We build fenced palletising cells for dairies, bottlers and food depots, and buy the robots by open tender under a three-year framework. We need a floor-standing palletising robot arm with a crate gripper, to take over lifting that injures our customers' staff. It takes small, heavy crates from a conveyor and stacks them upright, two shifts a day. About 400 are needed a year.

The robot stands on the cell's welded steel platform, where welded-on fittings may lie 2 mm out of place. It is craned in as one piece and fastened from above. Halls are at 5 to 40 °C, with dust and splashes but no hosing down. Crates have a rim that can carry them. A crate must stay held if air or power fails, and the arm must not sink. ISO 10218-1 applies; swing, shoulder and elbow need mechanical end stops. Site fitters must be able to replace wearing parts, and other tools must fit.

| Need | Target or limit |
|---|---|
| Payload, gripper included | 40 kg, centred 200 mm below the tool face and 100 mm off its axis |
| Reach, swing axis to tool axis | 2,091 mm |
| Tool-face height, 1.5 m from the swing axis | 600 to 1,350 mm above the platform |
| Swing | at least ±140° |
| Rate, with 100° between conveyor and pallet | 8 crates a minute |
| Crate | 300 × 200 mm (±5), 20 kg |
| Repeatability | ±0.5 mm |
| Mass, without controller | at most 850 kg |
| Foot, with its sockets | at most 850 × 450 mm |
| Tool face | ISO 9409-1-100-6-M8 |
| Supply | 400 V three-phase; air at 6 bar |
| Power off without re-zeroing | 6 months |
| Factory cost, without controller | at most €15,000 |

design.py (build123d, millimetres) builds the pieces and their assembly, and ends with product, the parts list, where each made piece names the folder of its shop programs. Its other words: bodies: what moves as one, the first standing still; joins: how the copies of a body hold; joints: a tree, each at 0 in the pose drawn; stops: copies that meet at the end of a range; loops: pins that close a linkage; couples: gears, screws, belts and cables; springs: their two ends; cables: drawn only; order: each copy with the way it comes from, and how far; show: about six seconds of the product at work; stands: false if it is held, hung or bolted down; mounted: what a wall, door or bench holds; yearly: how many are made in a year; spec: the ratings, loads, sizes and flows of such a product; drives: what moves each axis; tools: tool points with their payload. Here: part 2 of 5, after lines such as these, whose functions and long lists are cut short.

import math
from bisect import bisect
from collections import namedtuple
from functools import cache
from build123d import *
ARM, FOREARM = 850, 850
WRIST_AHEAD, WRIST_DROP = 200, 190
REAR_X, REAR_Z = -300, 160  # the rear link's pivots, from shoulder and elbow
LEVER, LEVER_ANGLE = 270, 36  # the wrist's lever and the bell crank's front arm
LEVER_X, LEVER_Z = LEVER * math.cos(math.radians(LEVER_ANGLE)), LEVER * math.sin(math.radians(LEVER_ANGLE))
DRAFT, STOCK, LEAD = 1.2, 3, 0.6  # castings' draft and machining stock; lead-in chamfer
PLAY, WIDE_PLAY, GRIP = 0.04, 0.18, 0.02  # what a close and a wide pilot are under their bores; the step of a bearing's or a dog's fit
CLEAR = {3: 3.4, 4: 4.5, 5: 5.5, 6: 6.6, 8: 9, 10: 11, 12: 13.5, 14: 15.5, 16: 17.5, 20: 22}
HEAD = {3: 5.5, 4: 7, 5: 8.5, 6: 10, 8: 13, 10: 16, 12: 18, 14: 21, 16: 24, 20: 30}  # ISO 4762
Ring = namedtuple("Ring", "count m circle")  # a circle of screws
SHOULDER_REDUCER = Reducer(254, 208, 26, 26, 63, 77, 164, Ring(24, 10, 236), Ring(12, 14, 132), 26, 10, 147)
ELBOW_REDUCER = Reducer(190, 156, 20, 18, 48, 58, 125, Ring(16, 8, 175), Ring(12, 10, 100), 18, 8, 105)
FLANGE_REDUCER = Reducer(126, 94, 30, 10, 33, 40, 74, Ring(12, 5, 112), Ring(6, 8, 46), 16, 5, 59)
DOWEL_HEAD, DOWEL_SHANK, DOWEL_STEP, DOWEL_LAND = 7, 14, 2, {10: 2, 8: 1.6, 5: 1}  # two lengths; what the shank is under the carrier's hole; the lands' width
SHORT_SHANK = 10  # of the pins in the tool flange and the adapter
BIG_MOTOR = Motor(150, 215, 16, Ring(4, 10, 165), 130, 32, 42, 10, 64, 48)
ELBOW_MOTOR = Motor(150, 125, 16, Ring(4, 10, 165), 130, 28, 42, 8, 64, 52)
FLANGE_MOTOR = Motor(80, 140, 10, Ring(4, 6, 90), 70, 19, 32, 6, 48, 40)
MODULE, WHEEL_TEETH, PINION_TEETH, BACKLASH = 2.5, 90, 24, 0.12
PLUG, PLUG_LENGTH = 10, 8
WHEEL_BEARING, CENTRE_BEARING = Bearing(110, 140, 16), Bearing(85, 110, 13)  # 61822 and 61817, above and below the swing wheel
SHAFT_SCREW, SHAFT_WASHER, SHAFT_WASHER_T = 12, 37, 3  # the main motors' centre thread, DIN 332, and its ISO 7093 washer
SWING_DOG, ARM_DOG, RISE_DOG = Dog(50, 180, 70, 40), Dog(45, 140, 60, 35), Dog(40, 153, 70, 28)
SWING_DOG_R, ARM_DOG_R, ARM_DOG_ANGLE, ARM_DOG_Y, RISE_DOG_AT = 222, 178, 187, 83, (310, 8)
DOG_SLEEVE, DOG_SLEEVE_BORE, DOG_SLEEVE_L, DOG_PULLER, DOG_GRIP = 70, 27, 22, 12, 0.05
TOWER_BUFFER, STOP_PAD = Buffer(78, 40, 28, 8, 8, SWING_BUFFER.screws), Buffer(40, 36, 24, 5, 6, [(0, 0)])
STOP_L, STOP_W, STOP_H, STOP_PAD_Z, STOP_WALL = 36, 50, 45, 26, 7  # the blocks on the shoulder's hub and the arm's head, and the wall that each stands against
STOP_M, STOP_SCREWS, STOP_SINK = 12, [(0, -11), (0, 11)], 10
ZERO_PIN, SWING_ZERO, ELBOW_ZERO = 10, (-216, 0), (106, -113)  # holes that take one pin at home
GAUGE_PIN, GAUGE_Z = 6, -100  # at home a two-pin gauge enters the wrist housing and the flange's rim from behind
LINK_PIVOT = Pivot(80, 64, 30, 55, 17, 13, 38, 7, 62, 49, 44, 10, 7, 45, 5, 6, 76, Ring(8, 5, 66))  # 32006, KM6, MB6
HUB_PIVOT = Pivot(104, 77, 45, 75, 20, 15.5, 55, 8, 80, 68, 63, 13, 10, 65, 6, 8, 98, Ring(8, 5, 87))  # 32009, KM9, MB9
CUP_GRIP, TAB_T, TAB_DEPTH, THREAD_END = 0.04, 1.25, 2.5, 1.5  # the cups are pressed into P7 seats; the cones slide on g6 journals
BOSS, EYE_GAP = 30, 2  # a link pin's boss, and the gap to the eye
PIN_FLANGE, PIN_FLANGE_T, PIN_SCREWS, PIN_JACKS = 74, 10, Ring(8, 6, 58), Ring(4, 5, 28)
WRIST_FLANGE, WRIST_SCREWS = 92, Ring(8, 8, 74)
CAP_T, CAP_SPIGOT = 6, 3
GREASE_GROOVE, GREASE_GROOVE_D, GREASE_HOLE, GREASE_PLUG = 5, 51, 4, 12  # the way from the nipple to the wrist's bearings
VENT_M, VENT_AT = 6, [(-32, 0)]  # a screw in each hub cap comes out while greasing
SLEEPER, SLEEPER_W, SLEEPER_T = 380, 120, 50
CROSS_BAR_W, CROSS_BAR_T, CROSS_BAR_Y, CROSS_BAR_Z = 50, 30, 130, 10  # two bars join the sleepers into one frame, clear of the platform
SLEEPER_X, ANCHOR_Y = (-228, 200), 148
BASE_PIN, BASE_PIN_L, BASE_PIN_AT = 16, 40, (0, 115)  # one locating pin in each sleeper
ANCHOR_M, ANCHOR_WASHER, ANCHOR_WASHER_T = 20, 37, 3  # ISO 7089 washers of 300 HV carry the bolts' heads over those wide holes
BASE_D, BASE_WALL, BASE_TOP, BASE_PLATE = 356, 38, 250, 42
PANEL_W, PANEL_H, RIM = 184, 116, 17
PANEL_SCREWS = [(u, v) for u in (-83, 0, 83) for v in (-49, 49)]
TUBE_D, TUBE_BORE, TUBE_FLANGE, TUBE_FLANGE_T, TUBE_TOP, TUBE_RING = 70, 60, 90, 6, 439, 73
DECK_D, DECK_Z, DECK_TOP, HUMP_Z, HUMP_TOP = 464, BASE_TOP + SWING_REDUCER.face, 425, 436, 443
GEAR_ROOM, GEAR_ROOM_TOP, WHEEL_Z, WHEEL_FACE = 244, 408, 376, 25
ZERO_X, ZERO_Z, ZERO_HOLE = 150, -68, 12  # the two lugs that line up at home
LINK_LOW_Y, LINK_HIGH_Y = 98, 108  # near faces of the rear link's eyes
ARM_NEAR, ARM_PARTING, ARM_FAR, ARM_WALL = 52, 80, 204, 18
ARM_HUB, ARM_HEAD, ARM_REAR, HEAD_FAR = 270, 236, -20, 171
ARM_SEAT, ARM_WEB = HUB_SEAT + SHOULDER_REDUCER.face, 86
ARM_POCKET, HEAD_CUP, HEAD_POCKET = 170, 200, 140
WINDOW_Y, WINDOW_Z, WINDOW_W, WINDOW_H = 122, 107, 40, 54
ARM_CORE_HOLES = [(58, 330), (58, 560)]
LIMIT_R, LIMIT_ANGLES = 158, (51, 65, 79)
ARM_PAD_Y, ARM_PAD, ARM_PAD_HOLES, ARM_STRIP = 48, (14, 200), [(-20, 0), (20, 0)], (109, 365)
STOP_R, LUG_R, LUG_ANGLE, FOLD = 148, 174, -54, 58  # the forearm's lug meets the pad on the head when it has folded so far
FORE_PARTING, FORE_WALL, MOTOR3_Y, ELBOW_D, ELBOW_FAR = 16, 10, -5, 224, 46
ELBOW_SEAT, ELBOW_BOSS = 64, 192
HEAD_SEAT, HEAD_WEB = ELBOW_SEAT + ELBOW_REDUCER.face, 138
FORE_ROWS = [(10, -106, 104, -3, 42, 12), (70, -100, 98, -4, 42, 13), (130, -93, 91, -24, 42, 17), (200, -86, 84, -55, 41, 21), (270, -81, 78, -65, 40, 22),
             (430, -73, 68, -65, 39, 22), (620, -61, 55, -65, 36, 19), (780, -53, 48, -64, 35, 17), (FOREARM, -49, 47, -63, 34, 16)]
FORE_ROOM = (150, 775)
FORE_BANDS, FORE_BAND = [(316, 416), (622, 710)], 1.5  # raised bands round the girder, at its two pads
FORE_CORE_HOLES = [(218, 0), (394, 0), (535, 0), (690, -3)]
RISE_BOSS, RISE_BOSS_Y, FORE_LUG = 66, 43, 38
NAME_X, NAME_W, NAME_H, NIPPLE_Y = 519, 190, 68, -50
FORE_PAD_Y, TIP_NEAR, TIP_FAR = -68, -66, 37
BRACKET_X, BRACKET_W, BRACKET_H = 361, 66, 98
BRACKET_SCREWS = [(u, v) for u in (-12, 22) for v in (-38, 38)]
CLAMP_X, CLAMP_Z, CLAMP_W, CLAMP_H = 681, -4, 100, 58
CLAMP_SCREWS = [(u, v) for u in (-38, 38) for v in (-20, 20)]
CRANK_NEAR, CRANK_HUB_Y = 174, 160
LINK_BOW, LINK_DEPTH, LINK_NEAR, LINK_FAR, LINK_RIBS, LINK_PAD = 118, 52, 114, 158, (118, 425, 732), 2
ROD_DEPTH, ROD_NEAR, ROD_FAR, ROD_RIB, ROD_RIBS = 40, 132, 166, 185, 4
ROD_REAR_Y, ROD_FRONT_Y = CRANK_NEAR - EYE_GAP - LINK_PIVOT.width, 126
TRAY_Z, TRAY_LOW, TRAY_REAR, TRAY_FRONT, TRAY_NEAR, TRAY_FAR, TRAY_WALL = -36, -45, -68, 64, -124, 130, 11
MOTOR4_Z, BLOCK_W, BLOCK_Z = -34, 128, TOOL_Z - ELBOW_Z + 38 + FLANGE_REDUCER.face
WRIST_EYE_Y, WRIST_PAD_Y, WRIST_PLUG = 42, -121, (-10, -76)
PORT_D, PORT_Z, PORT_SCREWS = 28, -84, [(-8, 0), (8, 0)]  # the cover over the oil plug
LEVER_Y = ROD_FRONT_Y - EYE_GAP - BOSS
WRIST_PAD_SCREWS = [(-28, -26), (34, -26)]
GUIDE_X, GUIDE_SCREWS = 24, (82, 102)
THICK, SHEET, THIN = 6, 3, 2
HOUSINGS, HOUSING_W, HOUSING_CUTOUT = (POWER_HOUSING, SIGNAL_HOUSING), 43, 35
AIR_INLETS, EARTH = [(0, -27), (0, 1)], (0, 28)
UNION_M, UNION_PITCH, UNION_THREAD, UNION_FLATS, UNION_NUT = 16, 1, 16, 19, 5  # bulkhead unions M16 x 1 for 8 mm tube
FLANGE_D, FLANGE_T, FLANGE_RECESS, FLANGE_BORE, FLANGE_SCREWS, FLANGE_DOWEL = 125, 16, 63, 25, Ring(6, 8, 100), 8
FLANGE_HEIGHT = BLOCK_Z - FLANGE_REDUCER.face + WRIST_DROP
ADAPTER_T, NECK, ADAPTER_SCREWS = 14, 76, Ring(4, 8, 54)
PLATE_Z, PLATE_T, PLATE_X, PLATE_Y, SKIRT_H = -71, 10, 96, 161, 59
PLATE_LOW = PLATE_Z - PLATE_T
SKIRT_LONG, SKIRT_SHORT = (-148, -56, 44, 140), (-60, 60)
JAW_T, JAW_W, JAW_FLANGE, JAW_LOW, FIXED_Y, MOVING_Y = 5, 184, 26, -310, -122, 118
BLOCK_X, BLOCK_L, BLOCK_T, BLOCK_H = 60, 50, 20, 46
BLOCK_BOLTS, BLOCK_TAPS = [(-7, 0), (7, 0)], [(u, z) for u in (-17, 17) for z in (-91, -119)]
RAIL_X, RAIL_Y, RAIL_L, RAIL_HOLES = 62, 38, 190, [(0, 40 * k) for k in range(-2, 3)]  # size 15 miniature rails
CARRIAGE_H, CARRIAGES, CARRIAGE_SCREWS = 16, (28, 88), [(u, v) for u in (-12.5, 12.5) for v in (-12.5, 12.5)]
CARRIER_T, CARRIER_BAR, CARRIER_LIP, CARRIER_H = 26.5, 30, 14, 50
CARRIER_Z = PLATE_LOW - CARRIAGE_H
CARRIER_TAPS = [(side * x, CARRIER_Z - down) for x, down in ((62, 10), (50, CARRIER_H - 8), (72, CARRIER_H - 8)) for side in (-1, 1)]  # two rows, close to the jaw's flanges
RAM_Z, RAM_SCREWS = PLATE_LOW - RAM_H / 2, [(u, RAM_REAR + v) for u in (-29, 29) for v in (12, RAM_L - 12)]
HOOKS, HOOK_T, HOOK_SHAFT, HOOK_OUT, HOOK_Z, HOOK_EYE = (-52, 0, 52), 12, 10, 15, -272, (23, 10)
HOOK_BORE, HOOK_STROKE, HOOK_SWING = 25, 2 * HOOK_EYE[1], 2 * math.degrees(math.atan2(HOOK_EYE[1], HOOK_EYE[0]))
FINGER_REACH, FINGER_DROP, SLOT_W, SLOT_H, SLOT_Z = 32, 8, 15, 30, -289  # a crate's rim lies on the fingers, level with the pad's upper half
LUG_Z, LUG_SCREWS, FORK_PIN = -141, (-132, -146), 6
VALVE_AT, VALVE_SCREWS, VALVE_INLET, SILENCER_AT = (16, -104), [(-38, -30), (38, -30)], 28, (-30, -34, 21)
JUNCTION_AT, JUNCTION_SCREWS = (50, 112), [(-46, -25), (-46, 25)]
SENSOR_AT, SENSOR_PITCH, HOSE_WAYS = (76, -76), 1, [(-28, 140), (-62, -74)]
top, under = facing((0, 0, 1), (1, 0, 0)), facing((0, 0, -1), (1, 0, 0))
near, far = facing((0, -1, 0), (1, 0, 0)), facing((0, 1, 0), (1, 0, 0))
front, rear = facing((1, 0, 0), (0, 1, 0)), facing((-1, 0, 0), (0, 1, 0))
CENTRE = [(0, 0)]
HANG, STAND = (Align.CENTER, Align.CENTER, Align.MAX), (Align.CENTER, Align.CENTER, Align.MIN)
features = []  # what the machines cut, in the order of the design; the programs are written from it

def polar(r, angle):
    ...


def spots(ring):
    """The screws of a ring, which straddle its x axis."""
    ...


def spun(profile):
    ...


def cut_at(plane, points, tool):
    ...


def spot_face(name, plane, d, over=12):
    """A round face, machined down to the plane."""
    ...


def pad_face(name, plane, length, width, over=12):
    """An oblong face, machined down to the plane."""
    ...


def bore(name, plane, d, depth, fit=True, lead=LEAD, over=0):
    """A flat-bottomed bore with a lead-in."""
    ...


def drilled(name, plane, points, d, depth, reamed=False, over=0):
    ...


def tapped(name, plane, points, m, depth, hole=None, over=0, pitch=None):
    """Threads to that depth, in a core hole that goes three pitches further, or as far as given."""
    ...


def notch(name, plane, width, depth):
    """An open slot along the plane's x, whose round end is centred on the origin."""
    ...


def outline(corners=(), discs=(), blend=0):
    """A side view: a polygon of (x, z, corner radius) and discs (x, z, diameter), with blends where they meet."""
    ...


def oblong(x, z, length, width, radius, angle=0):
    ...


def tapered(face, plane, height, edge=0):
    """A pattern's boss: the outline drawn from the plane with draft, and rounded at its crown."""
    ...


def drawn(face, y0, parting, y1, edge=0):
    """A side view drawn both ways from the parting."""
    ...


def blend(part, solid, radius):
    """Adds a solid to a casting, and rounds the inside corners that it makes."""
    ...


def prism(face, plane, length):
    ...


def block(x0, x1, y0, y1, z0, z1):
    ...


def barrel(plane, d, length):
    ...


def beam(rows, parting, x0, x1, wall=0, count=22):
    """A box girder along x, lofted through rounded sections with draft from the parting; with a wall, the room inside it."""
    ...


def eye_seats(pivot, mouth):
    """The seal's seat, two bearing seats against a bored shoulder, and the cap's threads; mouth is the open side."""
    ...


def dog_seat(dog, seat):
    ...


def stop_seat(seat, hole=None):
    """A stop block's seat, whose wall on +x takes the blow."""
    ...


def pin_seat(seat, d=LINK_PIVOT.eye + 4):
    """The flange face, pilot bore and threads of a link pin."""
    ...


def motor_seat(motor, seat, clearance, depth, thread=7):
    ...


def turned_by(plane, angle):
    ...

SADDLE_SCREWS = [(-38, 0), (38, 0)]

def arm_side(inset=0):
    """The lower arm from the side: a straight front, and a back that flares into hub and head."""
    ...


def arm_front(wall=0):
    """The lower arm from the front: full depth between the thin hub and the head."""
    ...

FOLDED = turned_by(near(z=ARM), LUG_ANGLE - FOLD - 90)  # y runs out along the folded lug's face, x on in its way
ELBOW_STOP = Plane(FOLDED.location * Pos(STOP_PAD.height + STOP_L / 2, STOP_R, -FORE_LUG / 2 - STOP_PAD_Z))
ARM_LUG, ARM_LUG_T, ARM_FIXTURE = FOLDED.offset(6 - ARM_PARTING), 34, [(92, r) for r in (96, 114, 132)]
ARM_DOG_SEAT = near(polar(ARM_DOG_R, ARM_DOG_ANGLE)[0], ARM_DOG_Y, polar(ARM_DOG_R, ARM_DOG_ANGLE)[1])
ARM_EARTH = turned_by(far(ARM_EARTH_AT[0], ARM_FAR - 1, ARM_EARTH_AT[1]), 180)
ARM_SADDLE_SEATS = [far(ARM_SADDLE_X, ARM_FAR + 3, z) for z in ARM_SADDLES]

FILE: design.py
@cache
def arm_skin():
    pad = ARM_PAD_Y - 2
    with BuildPart() as part:
        add(drawn(arm_side(), ARM_NEAR, ARM_PARTING, ARM_FAR + 10))
        add(prism(arm_front(), front(-300), 600), mode=Mode.INTERSECT)
        flank = lambda f: abs(f.normal_at().Y) < 0.1
        rim = [e for f in part.faces() if not flank(f) for e in f.edges() if any(e.is_same(o) for g in part.faces() if flank(g) for o in g.edges())]
        fillet([e for e in rim if e.center().Y > ARM_PARTING], 11)
        fillet(part.edges().group_by(Axis.Y)[0], 14)
        relief = outline([(-160, ARM - 60), (-96, ARM - 228), (32, ARM - 60, 10)])  # for the bell crank at full reach
        add(tapered(relief, near(y=ARM_FAR + 1), ARM_FAR + 1 - HEAD_FAR - 0.5), mode=Mode.SUBTRACT)
        with BuildSketch(mode=Mode.PRIVATE) as limits:
            SlotArc(Edge.make_circle(LIMIT_R, start_angle=LIMIT_ANGLES[0], end_angle=LIMIT_ANGLES[-1]), 38)
        blend(part, tapered(limits.face(), near(y=ARM_NEAR + 10), ARM_NEAR + 10 - pad, 3), 4)
        blend(part, tapered(oblong(*ARM_PAD, 62, 26, 10), near(y=ARM_NEAR + 16), ARM_NEAR + 16 - pad, 3), 4)
        blend(part, tapered(oblong(*ARM_STRIP, 30, 170, 8), near(y=ARM_NEAR + 16), ARM_NEAR + 16 - ARM_PAD_Y, 3), 4)
        add(drawn(oblong(ZERO_X - 20, ZERO_Z + 9, 82, 38, 18.5, -24), ARM_NEAR, ARM_PARTING, ARM_PARTING + 6, 4))
        blend(part, drawn(oblong(*polar(ARM_DOG_R - 24, ARM_DOG_ANGLE), 124, 76, 37.5, ARM_DOG_ANGLE), ARM_PARTING - 4, ARM_PARTING, ARM_DOG_Y + ARM_DOG.sunk + 8, 4), 6)
        # the lug of the elbow's stop, and the block's boss on it
        rim, wall = STOP_R + STOP_W / 2, STOP_PAD.height + STOP_L + 20
        lug = [(wall + 26, 20, 6), (wall + 26, STOP_R, 10), (wall + 6, rim + 5, 10), (STOP_PAD.height - 10, rim + 5, 10), (-4, 96, 6)]
        side = outline([(at.X, at.Z, radius) for u, v, radius in lug for at in [FOLDED.from_local_coords((u, v))]])
        blend(part, drawn(side, ARM_LUG.origin.Y, ARM_PARTING, ARM_LUG.origin.Y + ARM_LUG_T, 3), 6)
        add(tapered(oblong(wall - 30, STOP_R, 60, STOP_W, 6), ARM_LUG, ARM_LUG.origin.Y - ELBOW_STOP.origin.Y + STOP_WALL, 1))
        for seat in ARM_SADDLE_SEATS:
            blend(part, tapered(oblong(0, 0, 100, 26, 10), seat.offset(-10), 12, 2), 3)
    return part.part


@cache
def arm_rooms():
    """The girder's core with its three openings, the head's cup, and the pockets of the screws."""
    hub, head = ARM_HUB / 2, ARM_HEAD / 2
    inside = [(hub - ARM_WALL - 3, 76, 12), (hub - ARM_WALL - 3, ARM - 122, 24), (ARM_REAR + ARM_WALL + 3, ARM - 140, 24), (ARM_REAR + ARM_WALL + 3, 112, 24), (64, 100, 30)]
    window = oblong(WINDOW_Y, WINDOW_Z, WINDOW_W, WINDOW_H, 15)
    with BuildPart() as girder:
        add(prism(outline(inside), near(y=ARM_FAR - ARM_WALL), ARM_FAR - ARM_NEAR - 2 * ARM_WALL))
        fillet(girder.edges().group_by(Axis.Y)[0] + girder.edges().group_by(Axis.Y)[-1], 8)
        add(prism(outline([(ARM_FAR, 150), (ARM_FAR - 50, 70), (ARM_FAR, 70)]), front(-100), 300), mode=Mode.SUBTRACT)
        add(prism(window, front(hub - 40), 42))
        for x, z in ARM_CORE_HOLES:
            add(prism(oblong(0, 0, 64, 110, 31), far(x, ARM_FAR - 30, z), 31))
    cup = tapered(outline(discs=[(0, 0, HEAD_CUP + 4)]), far(0, ARM_PAD_Y - 4, ARM), HEAD_SEAT - 6 - STOCK - ARM_PAD_Y + 4, 3)
    hub_pocket = tapered(outline(discs=[(0, 0, ARM_POCKET + 6)]), near(0, ARM_FAR, 0), ARM_FAR - ARM_WEB - STOCK, 3)
    head_pocket = tapered(outline(discs=[(0, 0, HEAD_POCKET + 3)]), near(0, HEAD_FAR + 20, ARM), HEAD_FAR + 20 - HEAD_WEB - 5 - STOCK, 3)
    return girder.part, cup, hub_pocket, head_pocket


def make_lower_arm():
    shoulder, elbow = near(0, ARM_SEAT, 0), near(0, HEAD_SEAT, ARM)
    with BuildPart() as part:
        add(arm_skin())
        add(list(arm_rooms()), mode=Mode.SUBTRACT)
        bore("reducer 2 pilot", near(0, ARM_NEAR, 0), SHOULDER_REDUCER.carrier, ARM_SEAT - ARM_NEAR)
        spot_face("reducer 3 room", elbow.offset(6), ELBOW_REDUCER.body + 16, over=STOCK + 1)
        bore("reducer 3 pilot", elbow.offset(6), ELBOW_REDUCER.carrier, 6)
        for seat, reducer, web in ((shoulder, SHOULDER_REDUCER, ARM_WEB - ARM_SEAT), (elbow, ELBOW_REDUCER, HEAD_WEB - HEAD_SEAT)):
            drilled("reducer screws", seat, spots(reducer.out_screws), CLEAR[reducer.out_screws.m], web + 9)
            drilled("reducer dowel", seat, [(reducer.out_screws.circle / 2, 0)], reducer.dowel - DOWEL_STEP, web + 9, reamed=True)
        middle = polar(LIMIT_R, LIMIT_ANGLES[1])
        pad_face("limit holes' face", turned_by(near(middle[0], ARM_PAD_Y, middle[1]), LIMIT_ANGLES[1] + 90), 124, 52, over=16)
        tapped("limit holes", near(y=ARM_PAD_Y), [polar(LIMIT_R, a) for a in LIMIT_ANGLES], 20, 30, hole=30)
        pad_face("switch pad", near(ARM_PAD[0], ARM_PAD_Y, ARM_PAD[1]), 72, 36, over=STOCK)
        tapped("switch pad", near(ARM_PAD[0], ARM_PAD_Y, ARM_PAD[1]), ARM_PAD_HOLES, 8, 12)
        spot_face("stop dog face", ARM_DOG_SEAT, ARM_DOG.d + 16, over=8)
        dog_seat(ARM_DOG, ARM_DOG_SEAT)
        stop_seat(ELBOW_STOP)
        drilled("fixture holes", ARM_LUG, ARM_FIXTURE, CLEAR[8], ARM_LUG_T)
        drilled("zeroing hole", near(ZERO_X, ARM_NEAR, ZERO_Z), CENTRE, ZERO_HOLE, 35, reamed=True)
        drilled("elbow's zeroing hole", near(ELBOW_ZERO[0], ARM_NEAR, ARM + ELBOW_ZERO[1]), CENTRE, ZERO_PIN, 12, reamed=True)
        spot_face("earth face", ARM_EARTH, 24)
        tapped("earth screw", ARM_EARTH, CENTRE, 6, 18, hole=18)
        spot_face("screw heads' face", far(y=ARM_WEB), ARM_POCKET - 10, over=STOCK + 1)
        bore("crank shaft pilot", far(0, HEAD_WEB + 5 + STOCK, ARM), ELBOW_REDUCER.carrier, 5 + STOCK)
        for seat in ARM_SADDLE_SEATS:
            pad_face("harness pad", seat, 112, 38, over=STOCK)
            tapped("harness saddle", seat, SADDLE_SCREWS, 6, 12)
    return part.part


BRACKET_SEAT, CLAMP_SEAT = near(BRACKET_X, FORE_PAD_Y, -2), near(CLAMP_X, FORE_PAD_Y, CLAMP_Z)
NAME_SEAT, RISE_SEAT = near(NAME_X, FORE_PAD_Y + 1, 0), far(RISE_DOG_AT[0], RISE_BOSS_Y, RISE_DOG_AT[1])
NIPPLE_SEAT = top(FOREARM, NIPPLE_Y, HUB_PIVOT.eye / 2 - 0.3)
ELBOW_PLUGS = [Plane((0, 32, 0), (0, 1, 0), (x, 0, z)).offset(ELBOW_D / 2 - 1) for x, z in (polar(1, 112.5), polar(1, 202.5))]


@cache
def forearm_skin():
    with BuildPart() as part:
        add(beam(FORE_ROWS, FORE_PARTING, FORE_ROWS[0][0], FOREARM))
        blend(part, drawn(outline(discs=[(0, 0, ELBOW_D)]), MOTOR3_Y - STOCK, FORE_PARTING, ELBOW_FAR, 7), 8)
        blend(part, tapered(outline(discs=[(0, 0, ELBOW_BOSS + 1)]), far(y=ELBOW_FAR - 5), ELBOW_SEAT + STOCK - ELBOW_FAR + 5, 2), 4)
        add(drawn(outline(discs=[(FOREARM, 0, HUB_PIVOT.eye + 2)]), TIP_NEAR - STOCK, FORE_PARTING, TIP_FAR, 6))
        blend(part, drawn(outline([polar(90, LUG_ANGLE), (*polar(LUG_R, LUG_ANGLE), 7), (215, -80), (150, -60)]), 0, FORE_PARTING, FORE_LUG, 5), 5)  # the lug that meets the elbow's pad
        blend(part, tapered(oblong(0, 0, BRACKET_W + 8, BRACKET_H + 4, 8), BRACKET_SEAT.offset(-16), 16, 2), 5)
        blend(part, tapered(oblong(0, 0, CLAMP_W + 6, CLAMP_H + 6, 8), CLAMP_SEAT.offset(-12), 12, 2), 5)
        add(tapered(oblong(0, 0, NAME_W + 10, NAME_H + 6, 6), NAME_SEAT.offset(-8), 8, 1.5))
        blend(part, tapered(outline(discs=[(0, 0, RISE_BOSS)]), RISE_SEAT.offset(-10), 10 + STOCK, 2), 3)
        for x0, x1 in FORE_BANDS:
            ends = drawn(oblong((x0 + x1) / 2, 0, x1 - x0, ELBOW_D, 2), -ELBOW_D / 2, FORE_PARTING, ELBOW_D / 2)
            add(beam(FORE_ROWS, FORE_PARTING, x0 - 2, x1 + 2, wall=-FORE_BAND, count=4) & ends)
    return part.part


@cache
def forearm_rooms():
    """The girder's core with its four openings, the reducer's room and the wrist shaft's core."""
    with BuildPart() as girder:
        add(beam(FORE_ROWS, FORE_PARTING, *FORE_ROOM, wall=FORE_WALL, count=16))
        for x, z in FORE_CORE_HOLES:
            add(prism(oblong(0, 0, 84, 46, 22), far(x, 5, z), 38))
        add(barrel(RISE_SEAT.offset(-120), RISE_BOSS, 120), mode=Mode.SUBTRACT)  # the dog's boss joins both walls
    reducer = tapered(outline(discs=[(0, 0, ELBOW_REDUCER.body - 2 * STOCK)]), near(y=ELBOW_SEAT + STOCK + 1), ELBOW_SEAT + STOCK + 1 - 22, 6)
    return girder.part, reducer, barrel(far(FOREARM, TIP_NEAR - STOCK - 1, 0), HUB_PIVOT.collar - 2 * STOCK, TIP_FAR - TIP_NEAR + STOCK + 2)


def make_forearm():
    motor, seat, tip = near(y=MOTOR3_Y), far(y=ELBOW_SEAT), near(FOREARM, TIP_NEAR, 0)
    with BuildPart() as part:
        add(forearm_skin())
        add(list(forearm_rooms()), mode=Mode.SUBTRACT)
        spot_face("motor 3 face", motor, ELBOW_D + 2, over=16)
        motor_seat(ELBOW_MOTOR, motor, 64, 29, thread=12)
        spot_face("shaft flange face", tip, HUB_PIVOT.eye + 4)
        bore("wrist shaft bore", tip, HUB_PIVOT.collar, TIP_FAR - TIP_NEAR + 1)
        tapped("wrist shaft screws", tip, spots(WRIST_SCREWS), WRIST_SCREWS.m, 23)
        tapped("grease nipple", NIPPLE_SEAT, CENTRE, 6, 8, hole=26, over=0.5)
        drilled("zeroing hole", near(ELBOW_ZERO[0], 0, ELBOW_ZERO[1]), CENTRE, ZERO_PIN, FORE_LUG, reamed=True)
        spot_face("stop dog face", RISE_SEAT, RISE_BOSS + 8, over=STOCK + 1)
        dog_seat(RISE_DOG, RISE_SEAT)
        tapped("bracket screws", BRACKET_SEAT, BRACKET_SCREWS, 6, 15, hole=15)
        for pad in (BRACKET_SEAT, CLAMP_SEAT):
            drilled("fixture holes", pad, CENTRE, CLEAR[8], 18)
        tapped("clamp plate screws", CLAMP_SEAT, CLAMP_SCREWS, 6, 15, hole=15)
        spot_face("reducer 3 face", seat, ELBOW_BOSS + 6, over=STOCK + 1)
        bore("reducer 3 spigot", seat, ELBOW_REDUCER.body, ELBOW_REDUCER.spigot + 1)
        tapped("reducer 3 screws", seat, spots(ELBOW_REDUCER.case_screws), ELBOW_REDUCER.case_screws.m, 19)
        for plug in ELBOW_PLUGS:
            tapped("oil plug", plug, CENTRE, PLUG, 12, hole=40, over=1)
    return part.part


CRANK_PINS = [(REAR_X, REAR_Z), (LEVER_X, LEVER_Z)]
CRANK_PARTING = CRANK_NEAR + BOSS / 2
CRANK_HOLES = [(share * x, share * z) for x, z in CRANK_PINS for share in (0.4, 0.72)]


@cache
def crank_skin():
    """A V of two tapering arms with sunk flanks."""
    flank = lambda pin, along, aside: tuple(Vector(*pin).normalized() * along + Vector(-pin[1], pin[0]).normalized() * aside)[:2]
    (a, b), (long, short) = CRANK_PINS, (math.hypot(REAR_X, REAR_Z), LEVER)
    vee = [flank(b, 0, -46), flank(b, short, -30), flank(b, short, 30), (-8, 62, 120), flank(a, long, -30), flank(a, long, 30), flank(a, 0, 46)]
    with BuildPart() as part:
        add(drawn(outline(vee, [(0, 0, HUB_PIVOT.eye - 4), *((x, z, LINK_PIVOT.eye - 4) for x, z in CRANK_PINS)], 30), CRANK_NEAR + 1, CRANK_PARTING, CRANK_NEAR + BOSS - 1, 4))
        for pin, length in ((a, long), (b, short)):
            add(drawn(outline(discs=[(*pin, LINK_PIVOT.eye)]), CRANK_NEAR, CRANK_PARTING, CRANK_NEAR + BOSS + STOCK, 4))
            sunk = oblong(*flank(pin, length / 2 + 14, 0), length - 150, 38, 14, math.degrees(math.atan2(pin[1], pin[0])))
            pocket = tapered(sunk, near(y=CRANK_NEAR + BOSS + 1), 9, 4)
            add([pocket, pocket.mirror(near(y=CRANK_PARTING))], mode=Mode.SUBTRACT)
        blend(part, drawn(outline(discs=[(0, 0, HUB_PIVOT.eye + 2)]), CRANK_HUB_Y - STOCK, CRANK_PARTING, CRANK_HUB_Y + HUB_PIVOT.width + STOCK, 4), 8)
    return part.part


def eye_core(pivot, x, y, z):
    return barrel(far(x, y - STOCK - 1, z), pivot.core, pivot.width + 2 * STOCK + 2)


def make_bell_crank():
    with BuildPart() as part:
        add(crank_skin())
        add(eye_core(HUB_PIVOT, 0, CRANK_HUB_Y, 0), mode=Mode.SUBTRACT)
        drilled("fixture holes", near(y=CRANK_NEAR + 8), CRANK_HOLES, 10, BOSS - 16, reamed=True)  # for fitted screws, which locate both set-ups
        eye_seats(HUB_PIVOT, near(y=CRANK_HUB_Y))
        for x, z in CRANK_PINS:
            pin_seat(far(x, CRANK_NEAR + BOSS, z))
    return part.part


def eye_boss(x, y, z, parting):
    return drawn(outline(discs=[(x, z, LINK_PIVOT.eye + 1)]), y - STOCK, parting, y + LINK_PIVOT.width + STOCK, 4)


LINK_PARTING, ROD_PARTING = (LINK_NEAR + LINK_FAR) / 2, (ROD_NEAR + ROD_FAR) / 2
BOW_END = -10  # the bow starts a little behind the pivots
BOW_R = ((ARM / 2) ** 2 + (LINK_BOW + BOW_END) ** 2) / (2 * (LINK_BOW + BOW_END))


def on_bow(z):
    return BOW_R - LINK_BOW - math.sqrt(BOW_R ** 2 - (z - ARM / 2) ** 2), z


def bow_strip(z0, z1, depth):
    with BuildSketch() as shape:
        SlotArc(Edge.make_three_point_arc(*(on_bow(z) for z in (z0, (z0 + z1) / 2, z1))), depth)
    return shape.face()


@cache
def rear_link_skin():
    with BuildPart() as part:
        add(drawn(bow_strip(0, ARM, LINK_DEPTH), LINK_NEAR, LINK_PARTING, LINK_FAR, 6))
        blend(part, [eye_boss(0, LINK_LOW_Y, 0, LINK_PARTING), eye_boss(0, LINK_HIGH_Y, ARM, LINK_PARTING)], 6)
        low, middle, high = LINK_RIBS
        for z0, z1 in ((70, low - 30), (low + 32, middle - 40), (middle + 40, high - 32), (high + 30, ARM - 70)):
            pocket = tapered(bow_strip(z0, z1, LINK_DEPTH - 22), near(y=LINK_FAR + 1), 11, 5)
            add([pocket, pocket.mirror(near(y=LINK_PARTING))], mode=Mode.SUBTRACT)
        add(tapered(oblong(*on_bow(middle), 26, 46, 12.5), near(y=LINK_NEAR), LINK_PAD, 1))  # the datum pad
    return part.part


def make_rear_link():
    with BuildPart() as part:
        add(rear_link_skin())
        add([eye_core(LINK_PIVOT, 0, LINK_LOW_Y, 0), eye_core(LINK_PIVOT, 0, LINK_HIGH_Y, ARM)], mode=Mode.SUBTRACT)
        drilled("fixture holes", near(y=LINK_NEAR), [on_bow(z) for z in LINK_RIBS], 8, LINK_FAR - LINK_NEAR, reamed=True, over=LINK_PAD)  # for fitted screws, which locate both set-ups
        eye_seats(LINK_PIVOT, near(y=LINK_LOW_Y))
        eye_seats(LINK_PIVOT, far(0, LINK_HIGH_Y + LINK_PIVOT.width, ARM))
    return part.part

ROD_RIB_X = [FOREARM / 2 + (k - (ROD_RIBS - 1) / 2) * ROD_RIB for k in range(ROD_RIBS)]
ROD_HOLES = [(x, -6) for x in ROD_RIB_X]


@cache
def rod_skin():
    with BuildPart() as part:
        side = outline([(0, -ROD_DEPTH / 2), (FOREARM, -ROD_DEPTH / 2), (FOREARM, ROD_DEPTH / 2), (0, ROD_DEPTH / 2)], [(x, 0, LINK_PIVOT.eye - 4) for x in (0, FOREARM)], 60)
        add(drawn(side, ROD_NEAR, ROD_PARTING, ROD_FAR, 3))
        blend(part, [eye_boss(0, ROD_REAR_Y, 0, ROD_PARTING), eye_boss(FOREARM, ROD_FRONT_Y, 0, ROD_PARTING)], 6)
        ribs = [62, *ROD_RIB_X, FOREARM - 62]
        for x0, x1 in zip(ribs, ribs[1:]):
            pocket = tapered(oblong((x0 + x1) / 2, 0, x1 - x0 - 18, ROD_DEPTH - 15, 7), near(y=ROD_FAR + 1), 10, 4)
            add([pocket, pocket.mirror(near(y=ROD_PARTING))], mode=Mode.SUBTRACT)
    return part.part


def make_upper_rod():
    with BuildPart() as part:
        add(rod_skin())
        add([eye_core(LINK_PIVOT, 0, ROD_REAR_Y, 0), eye_core(LINK_PIVOT, FOREARM, ROD_FRONT_Y, 0)], mode=Mode.SUBTRACT)
        drilled("fixture holes", near(y=ROD_NEAR), ROD_HOLES, 6, ROD_FAR - ROD_NEAR, reamed=True)  # for fitted screws, which locate both set-ups
        eye_seats(LINK_PIVOT, far(y=ROD_REAR_Y + LINK_PIVOT.width))
        eye_seats(LINK_PIVOT, near(FOREARM, ROD_FRONT_Y, 0))
    return part.part


LEVER_PIN = (LEVER_X - WRIST_AHEAD, LEVER_Z)
WRIST_PLUG_SEAT, WRIST_OUTLET = near(WRIST_PLUG[0], -BLOCK_W / 2 - 3, WRIST_PLUG[1]), far(WRIST_PLUG[0], BLOCK_W / 2 - 2, WRIST_PLUG[1])
PORT_SEAT = near(WRIST_PLUG[0], WRIST_PLUG_SEAT.origin.Y, PORT_Z)
WRIST_PAD, GUIDE_PAD = near(0, WRIST_PAD_Y, 0), under(GUIDE_X, sum(GUIDE_SCREWS) / 2, TRAY_LOW - 3)


def upright(side, y0, y1, edge):
    """A wall of the wrist housing: a side view that thins upward from the parting by its draft."""
    lean = 300 * math.tan(math.radians(DRAFT))
    with BuildPart() as part:
        add(prism(side, near(y=y1 + 1), y1 - y0 + 2))
        add(prism(outline([(y0, TRAY_Z), (y1, TRAY_Z), (y1 - lean, TRAY_Z + 300), (y0 + lean, TRAY_Z + 300)]), front(-400), 800), mode=Mode.INTERSECT)
        fillet([e for f in part.faces() if abs(f.normal_at().Y) > 0.9 for e in f.edges() if e.bounding_box().max.Z > TRAY_Z + 1], edge)
    return part.part


def arch(x, z, d):
    """A round head on two legs that spread down to the wrist housing's parting."""
    legs = [polar(d / 2, a) for a in (DRAFT + 0.3, 180 - DRAFT - 0.3)]
    spread = (z - TRAY_Z) * math.tan(math.radians(DRAFT + 0.3))
    with BuildSketch() as shape:
        with BuildLine():
            head = ThreePointArc((x + legs[0][0], z + legs[0][1]), (x, z + d / 2), (x + legs[1][0], z + legs[1][1]))
            Polyline(head @ 1, (x - d / 2 - spread, TRAY_Z), (x + d / 2 + spread, TRAY_Z), head @ 0)
        make_face()
    return shape.face()


@cache
def wrist_skin():
    floor, down = top(z=TRAY_Z), under(z=TRAY_Z)
    x, y, length, width = (TRAY_REAR + TRAY_FRONT) / 2, (TRAY_NEAR + TRAY_FAR) / 2, TRAY_FRONT - TRAY_REAR, TRAY_FAR - TRAY_NEAR
    with BuildPart() as tray:
        add(tapered(oblong(x, y - 1, length, width - 2, 14), floor, 200))
        # the walls' edge sweeps up from the near side to the lever, and falls away to the back
        sweep = outline([(TRAY_NEAR - 10, 2), (-70, 2, 150), (46, 70, 80), (96, 140), (TRAY_FAR + 10, 140), (TRAY_FAR + 10, 200), (TRAY_NEAR - 10, 200)])
        add(prism(sweep, front(-100), 200), mode=Mode.SUBTRACT)
        add(block(TRAY_REAR - 1, TRAY_FRONT - TRAY_WALL - 8, TRAY_NEAR - 1, TRAY_FAR + 1, 2, 200), mode=Mode.SUBTRACT)
        add(tapered(oblong(x, -(y - 10), length - 2 * TRAY_WALL + 1, width - 2 * TRAY_WALL - 14, 8), under(z=160), 160 - TRAY_Z - 0.5, 4), mode=Mode.SUBTRACT)
        add(tapered(oblong(0, 0, FLANGE_MOTOR.frame + 2, FLANGE_MOTOR.frame + 2, 8), floor, MOTOR4_Z + 2 - TRAY_Z, 1))
    with BuildPart() as part:
        add(tray.part)
        add(upright(arch(*LEVER_PIN, LINK_PIVOT.eye), LEVER_Y - 7, LEVER_Y + BOSS + 7, 5))
        blend(part, upright(outline([(-WRIST_AHEAD, TRAY_Z), (20, TRAY_Z), (10, 150, 10), (-100, 40, 150), (-WRIST_AHEAD + 2, 30, 10)]), 104, 123, 4), 5)
        blend(part, upright(arch(-WRIST_AHEAD, 0, HUB_PIVOT.eye), WRIST_EYE_Y - 3, WRIST_EYE_Y + HUB_PIVOT.width + 5, 5), 8)
        blend(part, upright(outline([(-WRIST_AHEAD, TRAY_Z), (TRAY_REAR + 8, TRAY_Z), (TRAY_REAR + 6, -6, 4), (-WRIST_AHEAD + 2, 10, 4)]), WRIST_EYE_Y + 2, WRIST_EYE_Y + 22, 4), 8)
        blend(part, tapered(oblong(-WRIST_AHEAD / 2 - 30, 82, WRIST_AHEAD - 50, 70, 6), floor, 14, 3), 8)
        # below the parting: the tray's floor, the reducer's block, the keel under the pivot, the plug's boss and the guide's pad
        add(tapered(oblong(x, 1 - y, length, width - 2, 14), down, TRAY_Z - TRAY_LOW, 8))
        add(tapered(oblong(0, 0, BLOCK_W, BLOCK_W, 40), down, TRAY_Z - BLOCK_Z + STOCK, 3))
        add(tapered(oblong(-WRIST_AHEAD, -WRIST_EYE_Y - 39.5, 96, 84, 12), down, 22, 10))
        blend(part, tapered(oblong(-128, -54, 170, 20, 9), down, 42, 7), 6)
        add(tapered(oblong(WRIST_PLUG[0], BLOCK_W / 2 - 4, 34, 20, 5), down, 72, 4))
        blend(part, tapered(oblong(GUIDE_X, -GUIDE_PAD.origin.Y, 28, 42, 6), down, TRAY_Z - GUIDE_PAD.origin.Z + STOCK, 1), 4)
    return part.part


@cache
def wrist_rooms():
    """The reducer's room, and the core of the pivot."""
    reducer = tapered(outline(discs=[(0, 0, FLANGE_REDUCER.body - 2 * STOCK)]), top(z=BLOCK_Z - STOCK - 1), 56, 6)
    return reducer, barrel(far(-WRIST_AHEAD, WRIST_EYE_Y - 4, 0), HUB_PIVOT.core, HUB_PIVOT.width + 10)


def make_wrist_housing():
    motor, seat = top(z=MOTOR4_Z), under(z=BLOCK_Z)
    with BuildPart() as part:
        add(wrist_skin())
        add(list(wrist_rooms()), mode=Mode.SUBTRACT)
        pad_face("reducer 4 face", seat, BLOCK_W + 8, BLOCK_W + 8)
        bore("reducer 4 spigot", seat, FLANGE_REDUCER.body, FLANGE_REDUCER.spigot + 1)
        tapped("reducer 4 screws", seat, spots(FLANGE_REDUCER.case_screws), FLANGE_REDUCER.case_screws.m, 14)
        pad_face("guide pad", GUIDE_PAD, 40, 54, over=STOCK + 1)
        tapped("guide screws", GUIDE_PAD, [(0, GUIDE_PAD.origin.Y - y) for y in GUIDE_SCREWS], 5, 12)
        pad_face("motor 4 face", motor, FLANGE_MOTOR.frame + 8, FLANGE_MOTOR.frame + 8, over=STOCK)
        motor_seat(FLANGE_MOTOR, motor, 44, 32)
        eye_seats(HUB_PIVOT, near(-WRIST_AHEAD, WRIST_EYE_Y, 0))
        pin_seat(near(LEVER_PIN[0], LEVER_Y, LEVER_PIN[1]), PIN_FLANGE + 4)
        spot_face("eye side", far(LEVER_PIN[0], LEVER_Y + BOSS, LEVER_PIN[1]), LINK_PIVOT.eye + 8)
        pad_face("bracket pad", near(0, WRIST_PAD_Y, -22), 150, 60, over=STOCK + 1)
        tapped("bracket screws", WRIST_PAD, WRIST_PAD_SCREWS, 6, 14, hole=14)
        spot_face("port face", PORT_SEAT, PORT_D + 8)
        tapped("port cover screws", PORT_SEAT, PORT_SCREWS, 4, 8)
        tapped("oil plug", WRIST_PLUG_SEAT, CENTRE, PLUG, 12, hole=28)
        tapped("oil plug", WRIST_OUTLET, CENTRE, PLUG, 11, hole=23, over=2)
        drilled("zeroing hole", rear(2 - BLOCK_W / 2, 0, GAUGE_Z), CENTRE, GAUGE_PIN, 8, reamed=True, over=1)
    return part.part


# ================================================================ turned pieces
def broken(profile):
    """A profile of (r, z) or (r, z, chamfer), with its chamfers cut."""
    points = []
    for before, point, after in zip(profile[-1:] + profile, profile, profile[1:] + profile[:1]):
        corner = Vector(*point[:2])
        points += [tuple(corner + (Vector(*other[:2]) - corner).normalized() * point[2])[:2] for other in (before, after)] if len(point) > 2 else [point]
    return points


def turned(profile):
    add(spun(broken(profile)))
    features.append(dict(kind="turn", profile=broken(profile)))


def journal(pivot, shoulder):
    """A shaft from its shoulder to its tip: the seat of both bearings, then the locknut's thread M30 or M45 x 1.5."""
    r, seat = (pivot.shaft - GRIP) / 2, shoulder - 2 * pivot.bearing - pivot.land
    tip = seat - pivot.nut - THREAD_END
    return [(pivot.collar / 2, shoulder, 1), (r, shoulder), (r, seat + 4), (pivot.shaft / 2, seat + 3.5), (pivot.shaft / 2, tip, 1.2), (0, tip)]


def tab_keyway(pivot, shoulder):
    """Takes the inner tab of the locknut's washer."""
    notch("keyway for the tab washer", under(pivot.shaft / 2 - TAB_DEPTH - 1.5 + pivot.keyway / 2, 0, journal(pivot, shoulder)[-1][1]), pivot.keyway, pivot.nut + THREAD_END + 1)


def flanged_shaft(pivot, flange, screws, reach):
    """Its flange stands on z = 0, and the eye begins reach below."""
    with BuildPart() as part:
        collar, shoulder = (pivot.collar - PLAY) / 2, -reach - pivot.seal - 1
        turned([(0, PIN_FLANGE_T), (flange / 2, PIN_FLANGE_T, 1), (flange / 2, 0, 0.5), (collar, 0), *((min(r, collar), *rest) for r, *rest in journal(pivot, shoulder))])
        tab_keyway(pivot, shoulder)
        face = top(z=PIN_FLANGE_T)
        drilled("flange screws", face, spots(screws), CLEAR[screws.m], PIN_FLANGE_T)
        tapped("bracket threads", face, spots(PIN_JACKS), PIN_JACKS.m, 8)
    return part.part


def make_link_pin():
    with BuildPart() as part:
        add(flanged_shaft(LINK_PIVOT, PIN_FLANGE, PIN_SCREWS, BOSS + EYE_GAP))
        tapped("puller thread", top(z=PIN_FLANGE_T), CENTRE, 8, 14)
    return part.part


def make_wrist_shaft():
    """Grease runs from the nipple round a groove, along the plugged bore, and out between the two bearings."""
    reach, inlet = WRIST_EYE_Y - TIP_NEAR, TIP_NEAR - NIPPLE_Y
    shoulder = -reach - HUB_PIVOT.seal - 1
    outlet, tip = shoulder - HUB_PIVOT.bearing - HUB_PIVOT.land / 2, journal(HUB_PIVOT, shoulder)[-1][1]
    with BuildPart() as part:
        add(flanged_shaft(HUB_PIVOT, WRIST_FLANGE, WRIST_SCREWS, reach))
        add(ring_of(GREASE_GROOVE_D, HUB_PIVOT.collar, inlet - GREASE_GROOVE / 2, inlet + GREASE_GROOVE / 2), mode=Mode.SUBTRACT)
        for end in (top(z=PIN_FLANGE_T), under(z=tip)):
            tapped("grease way", end, CENTRE, GREASE_PLUG, 18, hole=math.ceil((PIN_FLANGE_T - tip) / 2))
        for z, d in ((inlet, GREASE_GROOVE_D), (outlet, HUB_PIVOT.shaft)):
            drilled("grease cross hole", front(d / 2, 0, z), CENTRE, GREASE_HOLE, d / 2)
    return part.part


def make_crank_shaft():
    r, screws, shoulder = (ELBOW_REDUCER.carrier - WIDE_PLAY) / 2, ELBOW_REDUCER.out_screws, HEAD_WEB - CRANK_HUB_Y - HUB_PIVOT.seal - 1
    with BuildPart() as part:
        turned([(0, 0), (r, 0, 1), (r, -PIN_FLANGE_T, 0.5), (HUB_PIVOT.collar / 2 + 2, -PIN_FLANGE_T), (HUB_PIVOT.collar / 2, -PIN_FLANGE_T - 2), *journal(HUB_PIVOT, shoulder)])
        tab_keyway(HUB_PIVOT, shoulder)
        drilled("flange screws", top(), spots(screws), CLEAR[screws.m], PIN_FLANGE_T)
    return part.part


def cap(pivot):
    spigot = (pivot.seat - 0.1) / 2
    with BuildPart() as part:
        turned([(0, CAP_T), (pivot.cap / 2, CAP_T, 1), (pivot.cap / 2, 0, 0.3), (spigot, 0), (spigot, -CAP_SPIGOT, LEAD), (0, -CAP_SPIGOT)])
        drilled("cap screws", top(z=CAP_T), spots(pivot.cap_screws), CLEAR[pivot.cap_screws.m], CAP_T)
    return part.part


def make_link_cap():
    return cap(LINK_PIVOT)


def make_hub_cap():
    with BuildPart() as part:
        add(cap(HUB_PIVOT))
        tapped("grease vent", top(z=CAP_T), VENT_AT, VENT_M, CAP_T + CAP_SPIGOT, hole=CAP_T + CAP_SPIGOT)
    return part.part


def crash_pin(dog):
    """The shank is pressed in up to z = 0; the thread in the neck's end draws it out."""
    r, neck, tip = (dog.d + DOG_GRIP) / 2, dog.neck / 2, dog.length - dog.sunk
    with BuildPart() as part:
        turned([(0, -dog.sunk), (r, -dog.sunk, 1), (r, 0), (neck, (dog.d - dog.neck) / 2), (neck, tip, 1), (0, tip)])
        tapped("puller thread", top(z=tip), CENTRE, DOG_PULLER, 18)
    return part.part


def make_stop_dog():
    return crash_pin(SWING_DOG)


def make_arm_dog():
    return crash_pin(ARM_DOG)


def make_rise_dog():
    return crash_pin(RISE_DOG)


def make_cable_tube():
    height, flange = TUBE_TOP - BASE_TOP, (TUBE_FLANGE - 0.1) / 2
    with BuildPart() as part:
        turned([(TUBE_BORE / 2, height, 1.5), (TUBE_D / 2, height, 1.5), (TUBE_D / 2, 0), (flange, 0, 0.3), (flange, -TUBE_FLANGE_T, LEAD), (TUBE_BORE / 2, -TUBE_FLANGE_T, 1.5)])
    return part.part


def make_tool_flange():
    socket, screws = FLANGE_REDUCER.carrier / 2, FLANGE_REDUCER.out_screws
    with BuildPart() as part:
        turned([(FLANGE_RECESS / 2, 0, 1), (FLANGE_D / 2, 0, 1), (FLANGE_D / 2, FLANGE_T, 1), (socket + 6, FLANGE_T), (socket + 6, FLANGE_HEIGHT + 4, 0.5), (socket, FLANGE_HEIGHT + 4, LEAD),
                (socket, FLANGE_HEIGHT), (FLANGE_BORE / 2, FLANGE_HEIGHT, 0.5), (FLANGE_BORE / 2, 7, 0.5), (FLANGE_RECESS / 2, 7)])
        tapped("tool screws", under(), spots(FLANGE_SCREWS), FLANGE_SCREWS.m, FLANGE_T, hole=FLANGE_T)
        drilled("tool dowel", under(), [(FLANGE_SCREWS.circle / 2, 0)], FLANGE_DOWEL, 10, reamed=True)
        for x, y in spots(screws):
            bore("screw head", under(x, y, 7), HEAD[screws.m] + 1, FLANGE_T - 7, fit=False, lead=0)
        drilled("reducer screws", under(z=FLANGE_T), spots(screws), CLEAR[screws.m], FLANGE_HEIGHT - FLANGE_T)
        drilled("reducer dowel", top(z=FLANGE_HEIGHT), [(screws.circle / 2, 0)], FLANGE_REDUCER.dowel - DOWEL_STEP, SHORT_SHANK + 2, reamed=True)
        drilled("zeroing hole", rear(-FLANGE_D / 2, 0, FLANGE_T / 2), CENTRE, GAUGE_PIN, 8, reamed=True)
    return part.part


def make_adapter():
    pilot, spigot = (FLANGE_RECESS - PLAY) / 2, (FLANGE_BORE - PLAY) / 2
    with BuildPart() as part:
        turned([(0, 5), (pilot, 5, LEAD), (pilot, 0), (FLANGE_D / 2, 0, 0.5), (FLANGE_D / 2, -ADAPTER_T, 0.5), (NECK / 2, -ADAPTER_T), (NECK / 2, PLATE_Z, 0.5), (spigot, PLATE_Z), (spigot, PLATE_Z - 5, LEAD), (0, PLATE_Z - 5)])
        drilled("tool screws", top(), spots(FLANGE_SCREWS), CLEAR[FLANGE_SCREWS.m], ADAPTER_T)
        drilled("tool dowel", top(), [(FLANGE_SCREWS.circle / 2, 0)], FLANGE_DOWEL - DOWEL_STEP - GRIP, ADAPTER_T, reamed=True)  # under size, so that warm aluminium still grips the pin
        tapped("plate screws", under(z=PLATE_Z), spots(ADAPTER_SCREWS), ADAPTER_SCREWS.m, 18)
    return part.part


CLIP_X, CLIP_GROOVE, HOOK_FLAT = JAW_W / 2 + 1.1, 1.1, 4  # DIN 6799 size 8 outside each bush


def make_hook_shaft():
    r, end = (HOOK_SHAFT - PLAY) / 2, CLIP_X + CLIP_GROOVE + 2
    half = [(r, CLIP_X), (4, CLIP_X), (4, CLIP_X + CLIP_GROOVE), (r, CLIP_X + CLIP_GROOVE), (r, end, 0.5), (0, end)]
    with BuildPart() as part:
        turned([*half, *((p[0], -p[1], *p[2:]) for p in half[::-1])])
        pad_face("flat for the set screws", Plane((HOOK_FLAT, 0, 0), (0, 0, 1), (1, 0, 0)), HOOKS[-1] - HOOKS[0] + HOOK_T, 24)
    return part.part


def tooth_gaps(teeth):
    """The gaps of an involute gear of 20 degrees, with a tooth on +x."""
    pitch = MODULE * teeth / 2
    base, root = pitch * math.cos(math.radians(20)), pitch - 1.25 * MODULE
    involute = lambda r: math.tan(math.acos(min(base / r, 1))) - math.acos(min(base / r, 1))
    half_gap = lambda r: math.degrees((math.pi * MODULE + 2 * BACKLASH) / 4 / pitch - involute(pitch) + involute(r))
    low, high, blend = root + 0.35 * MODULE, pitch + 1.2 * MODULE, math.degrees(0.28 * MODULE / root)
    with BuildSketch() as gaps:
        with BuildLine() as gap:
            for side in (-1, 1):
                at = lambda r, less=0: polar(r, side * (half_gap(r) - less))
                flank = Spline(*(at(low + (high - low) * k / 5) for k in range(6)))
                TangentArc(at(low), polar(root, side * (half_gap(low) - blend)), tangent=-(flank % 0))
            Line(*(polar(root, side * (half_gap(low) - blend)) for side in (-1, 1)))
            Line(*(polar(high, side * half_gap(high)) for side in (-1, 1)))
        make_face()
    return [gaps.face().rotate(Axis.Z, (k + 0.5) * 360 / teeth) for k in range(teeth)]


SLEEVE_D, SLEEVE_BORE, WHEEL_SCREWS, WHEEL_WEB, WHEEL_PILOT = 104, 74, Ring(6, 6, 89), 12, 3
WHEEL_HOLES = Ring(8, 25, 160)
PINION_Z, PINION_FACE, PINION_HUB = WHEEL_Z - 1.5, 28, 50
SHAFT_SHOULDER = 8  # a motor shaft's shoulder, from the flange's face
PINION_L, PINION_SEAT = HUMP_Z - SHAFT_SHOULDER - PINION_Z, HUMP_Z - BIG_MOTOR.reach - 0.5 - PINION_Z  # the washer's seat stands 0.5 beyond the shaft's end


def make_swing_wheel():
    """Its hub runs in the column's bearing."""
    tip, seat, shoulder = MODULE * (WHEEL_TEETH + 2) / 2, (WHEEL_BEARING.bore + GRIP) / 2, GEAR_ROOM_TOP - WHEEL_Z
    end, room = shoulder + WHEEL_BEARING.width, WHEEL_BEARING.bore / 2 - 4
    with BuildPart() as part:
        turned([(SLEEVE_D / 2, 0, LEAD), (tip, 0, 0.5), (tip, WHEEL_FACE, 0.5), (room + 8, WHEEL_FACE), (room + 8, shoulder), (seat, shoulder), (seat, end, LEAD), (room, end, 0.5),
                (room, WHEEL_WEB), (SLEEVE_BORE / 2, WHEEL_WEB, 0.5), (SLEEVE_BORE / 2, WHEEL_PILOT), (SLEEVE_D / 2, WHEEL_PILOT)])
        drilled("wheel screws", top(z=WHEEL_WEB), spots(WHEEL_SCREWS), CLEAR[WHEEL_SCREWS.m], WHEEL_WEB - WHEEL_PILOT)
        drilled("oil ways", top(z=WHEEL_FACE), spots(WHEEL_HOLES), WHEEL_HOLES.m, WHEEL_FACE)
        extrude(tooth_gaps(WHEEL_TEETH), WHEEL_FACE, dir=(0, 0, 1), mode=Mode.SUBTRACT)
    return part.part


def keyway(motor, z0, z1, play=0.0):
    """The room of a DIN 6885 key."""
    return block(0, motor.shaft / 2 + 0.3 * motor.key + 15 * play, -motor.key / 2 - play, motor.key / 2 + play, z0, z1)


def make_swing_pinion():
    """An end screw draws it against the shaft's shoulder."""
    tip, r, room = MODULE * (PINION_TEETH + 2) / 2, BIG_MOTOR.shaft / 2, (SHAFT_WASHER + 1) / 2
    with BuildPart() as part:
        turned([(room, 0, 0.5), (tip, 0, 0.5), (tip, PINION_FACE, 0.5), (PINION_HUB / 2, PINION_FACE), (PINION_HUB / 2, PINION_L, 1), (r, PINION_L, 0.4), (r, PINION_SEAT, 0.3), (room, PINION_SEAT)])
        add(keyway(BIG_MOTOR, 0, PINION_L, 0.02), mode=Mode.SUBTRACT)
        extrude(tooth_gaps(PINION_TEETH), PINION_FACE, dir=(0, 0, 1), mode=Mode.SUBTRACT)
    return part.part


# ================================================================ milled pieces
def make_sleeper():
    with BuildPart() as part:
        Box(SLEEPER_W, SLEEPER, SLEEPER_T, align=STAND)
        face = top(z=SLEEPER_T)
        tapped("base screws", face, [(0, -ANCHOR_Y), (0, ANCHOR_Y)], ANCHOR_M, SLEEPER_T, hole=SLEEPER_T)
        drilled("locating pin", face, [BASE_PIN_AT], BASE_PIN, BASE_PIN_L / 2, reamed=True)
    return part.part


def make_cross_bar():
    """Fills the gap between the sleepers, and is welded to both."""
    with BuildPart() as part:
        Box(SLEEPER_X[1] - SLEEPER_X[0] - SLEEPER_W, CROSS_BAR_W, CROSS_BAR_T, align=STAND)
    return part.part


STOP_ENDS = [front(STOP_L / 2, 0, STOP_PAD_Z), rear(-STOP_L / 2, 0, STOP_PAD_Z)]


def make_stop_block():
    """Its rear pad ends the shoulder's forward travel, or the elbow's folding; on the hub a front pad serves a dog in the limit holes."""
    with BuildPart() as part:
        Box(STOP_L, STOP_W, STOP_H, align=STAND)
        for x, y in STOP_SCREWS:
            bore("screw head", top(x, y, STOP_H), HEAD[STOP_M] + 1, STOP_SINK, fit=False, lead=0)
        drilled("block screws", top(z=STOP_H - STOP_SINK), STOP_SCREWS, CLEAR[STOP_M], STOP_H - STOP_SINK)
        for end in STOP_ENDS:
            tapped("pad screw", end, STOP_PAD.screws, STOP_PAD.m, 9)
    return part.part


def moved(points, *places):
    return [(x + u, y + v) for x, y in places for u, v in points]


BLOCK_PLACES = [(x, FIXED_Y + BLOCK_T / 2) for x in (-BLOCK_X, BLOCK_X)]
RAIL_PLACES = [(x, RAIL_Y) for x in (-RAIL_X, RAIL_X)]
CARRIAGE_PLACES = [(x, y) for x in (-RAIL_X, RAIL_X) for y in CARRIAGES]
SKIRT_Z = PLATE_Z - PLATE_T / 2
SKIRT_SEATS = [(Rot(0, 0, angle) * plane.location, points) for angle in (0, 180) for plane, points in (
    (front(PLATE_X, 0, SKIRT_Z), [(y, 0) for y in SKIRT_LONG]), (near(0, -PLATE_Y, SKIRT_Z), [(x, 0) for x in SKIRT_SHORT]))]


def make_top_plate():
    face = top(z=PLATE_Z)
    with BuildPart() as part:
        with BuildSketch(face):
            RectangleRounded(2 * PLATE_X, 2 * PLATE_Y, 4)
        extrude(amount=-PLATE_T)
        bore("adapter pilot", face, FLANGE_BORE, PLATE_T)
        drilled("adapter screws", face, spots(ADAPTER_SCREWS), CLEAR[ADAPTER_SCREWS.m], PLATE_T)
        drilled("hose ways", face, HOSE_WAYS, 20, PLATE_T)
        for name, points, m in (("jaw block screws", moved(BLOCK_BOLTS, *BLOCK_PLACES), 6), ("rail screws", moved(RAIL_HOLES, *RAIL_PLACES), 3), ("cylinder screws", RAM_SCREWS, 5),
                                ("valve and box screws", moved(VALVE_SCREWS, VALVE_AT) + moved(JUNCTION_SCREWS, JUNCTION_AT), 4)):
            tapped(name, face, points, m, PLATE_T, hole=PLATE_T)
        tapped("crate sensor", face, [SENSOR_AT], 12, PLATE_T, hole=PLATE_T, pitch=SENSOR_PITCH)  # M12 x 1, IEC 60947-5-2
        for seat, points in SKIRT_SEATS:
            tapped("skirt screws", Plane(seat), points, 4, 8)
    return part.part


def make_jaw_carrier():
    outer, inner, start = RAIL_X + 18, RAIL_X - 18, CARRIAGES[0] - 20
    half = [(inner, MOVING_Y - CARRIER_BAR, 8), (inner, start, 3), (outer, start, 3), (outer, MOVING_Y, 3)]
    with BuildPart() as part:
        add(prism(outline([*half, *((-x, y, r) for x, y, r in half[::-1])]), top(z=CARRIER_Z - CARRIER_H), CARRIER_H))
        lip = MOVING_Y - CARRIER_LIP
        pad_face("step behind the lip", under(0, lip / 2, CARRIER_Z - CARRIER_T), 2 * outer + 16, lip, over=CARRIER_H - CARRIER_T + 1)
        drilled("carriage screws", top(z=CARRIER_Z), moved(CARRIAGE_SCREWS, *CARRIAGE_PLACES), CLEAR[3], CARRIER_T)
        drilled("rod screw", far(0, MOVING_Y, RAM_Z), CENTRE, CLEAR[8], CARRIER_BAR)
        tapped("jaw screws, upper row", far(y=MOVING_Y), [(x, -z) for x, z in CARRIER_TAPS[:2]], 6, CARRIER_LIP)
        tapped("jaw screws, lower row", far(y=MOVING_Y), [(x, -z) for x, z in CARRIER_TAPS[2:]], 6, CARRIER_LIP, hole=CARRIER_LIP)
    return part.part


def make_jaw_block():
    with BuildPart() as part:
        Box(BLOCK_L, BLOCK_T, BLOCK_H, align=HANG)
        drilled("plate screws", top(), BLOCK_BOLTS, CLEAR[6], BLOCK_H)
        tapped("jaw screws", near(y=-BLOCK_T / 2), [(u, z - PLATE_LOW) for u, z in BLOCK_TAPS], 6, BLOCK_T, hole=BLOCK_T)
    return part.part


RAM_OUT = HOOK_OUT + HOOK_EYE[0]  # the hook cylinder's pins, from the jaw's outer face


def make_cylinder_lug():
    """x points out of the jaw, and y up from the pin."""
    low, high = LUG_SCREWS[1] - LUG_Z - 7, LUG_SCREWS[0] - LUG_Z + 7
    with BuildPart() as part:
        add(prism(outline([(0, low), (15, low, 8), (RAM_OUT + 7, -7, 6), (RAM_OUT + 7, 5, 6), (15, high, 8), (0, high)]), top(z=-HOOK_T / 2), HOOK_T))
        drilled("pin hole", top(z=HOOK_T / 2), [(RAM_OUT, 0)], FORK_PIN, HOOK_T, reamed=True)
        tapped("jaw screws", rear(), [(z - LUG_Z, 0) for z in LUG_SCREWS], 5, 10)
    return part.part


def make_hook():
    """x points out of the jaw and y up. The finger hangs behind its slot, and swings up under the crate's rim until its top lies level."""
    level = ((-13, -FINGER_DROP), (-FINGER_REACH, -FINGER_DROP), (-FINGER_REACH, -FINGER_DROP - 5), (-8, -22))
    root, tip, heel, back = (tuple(Vector(x, y).rotate(Axis.Z, HOOK_SWING))[:2] for x, y in level)
    x, y = HOOK_EYE
    with BuildPart() as part:
        side = outline([(-11, 11, 7), (-11, -8, 6), (*root, 2), (*tip, 1.5), (*heel, 1.5), (*back, 6), (13, -3, 6), (x + 7, y - 7, 6), (x + 7, y + 7, 6), (x - 5, y + 7, 3), (x - 11, 11, 3)])
        add(prism(side, top(z=-HOOK_T / 2), HOOK_T))
        drilled("shaft hole", top(z=HOOK_T / 2), CENTRE, HOOK_SHAFT, HOOK_T, reamed=True)
        drilled("pin hole", top(z=HOOK_T / 2), [HOOK_EYE], FORK_PIN, HOOK_T, reamed=True)
        tapped("set screw", far(y=11), CENTRE, 5, 7, hole=7)
    return part.part


# ================================================================ sheet pieces
def folded(path, t, plane, start, end):
    """A strip of thickness t, bent at an inside radius t along the middle line path, from start to end along the plane's normal."""
    ways = [(Vector(*b) - Vector(*a)).normalized() for a, b in zip(path, path[1:])]
    sides = []
    for side in (1, -1):
        corners = []
        for k, point in enumerate(path):
            a, b = ways[max(k - 1, 0)], ways[min(k, len(ways) - 1)]
            corner = tuple(Vector(*point) + Vector(-(a + b).Y, (a + b).X) * (side * t / 2 / (1 + a.dot(b))))[:2]
            corners.append((*corner, t if a.cross(b).Z * side > 0 else 2 * t) if 0 < k < len(ways) else corner)
        sides += corners[::side]
    add(prism(outline(sides), plane.offset(start), end - start))
    features.append(dict(kind="fold", path=path, t=t, plane=plane))


def pierce(plane, points, d, t):
    """Laser-cut holes."""
    cut_at(plane, points, barrel(top(z=-t - 1), d, t + 2))


def window(plane, points, length, width, radius, t):
    cut_at(plane, points, prism(oblong(0, 0, length, width, radius), top(z=-t - 1), t + 2))


def lid(width, height, t, screws):
    add(prism(oblong(0, 0, width, height, 6), top(), t))
    pierce(top(z=t), screws, CLEAR[6], t)


def housing_screws(housing):
    return [(u, v * housing.screws / 2) for u in (-16, 16) for v in (-1, 1)]


HOUSING_SCREWS = [point for housing in HOUSINGS for point in moved(housing_screws(housing), (housing.u, 0))]

def make_connector_plate():
    face = top(z=THICK)
    with BuildPart() as part:
        lid(PANEL_W, PANEL_H, THICK, PANEL_SCREWS)
        for housing in HOUSINGS:
            window(face, [(housing.u, 0)], HOUSING_CUTOUT, housing.cutout, 2, THICK)
        pierce(face, AIR_INLETS, UNION_M + 0.5, THICK)
        tapped("housing screws", face, HOUSING_SCREWS, 4, THICK, hole=THICK)
        tapped("earth screw", face, [EARTH], 6, THICK, hole=THICK)
    return part.part
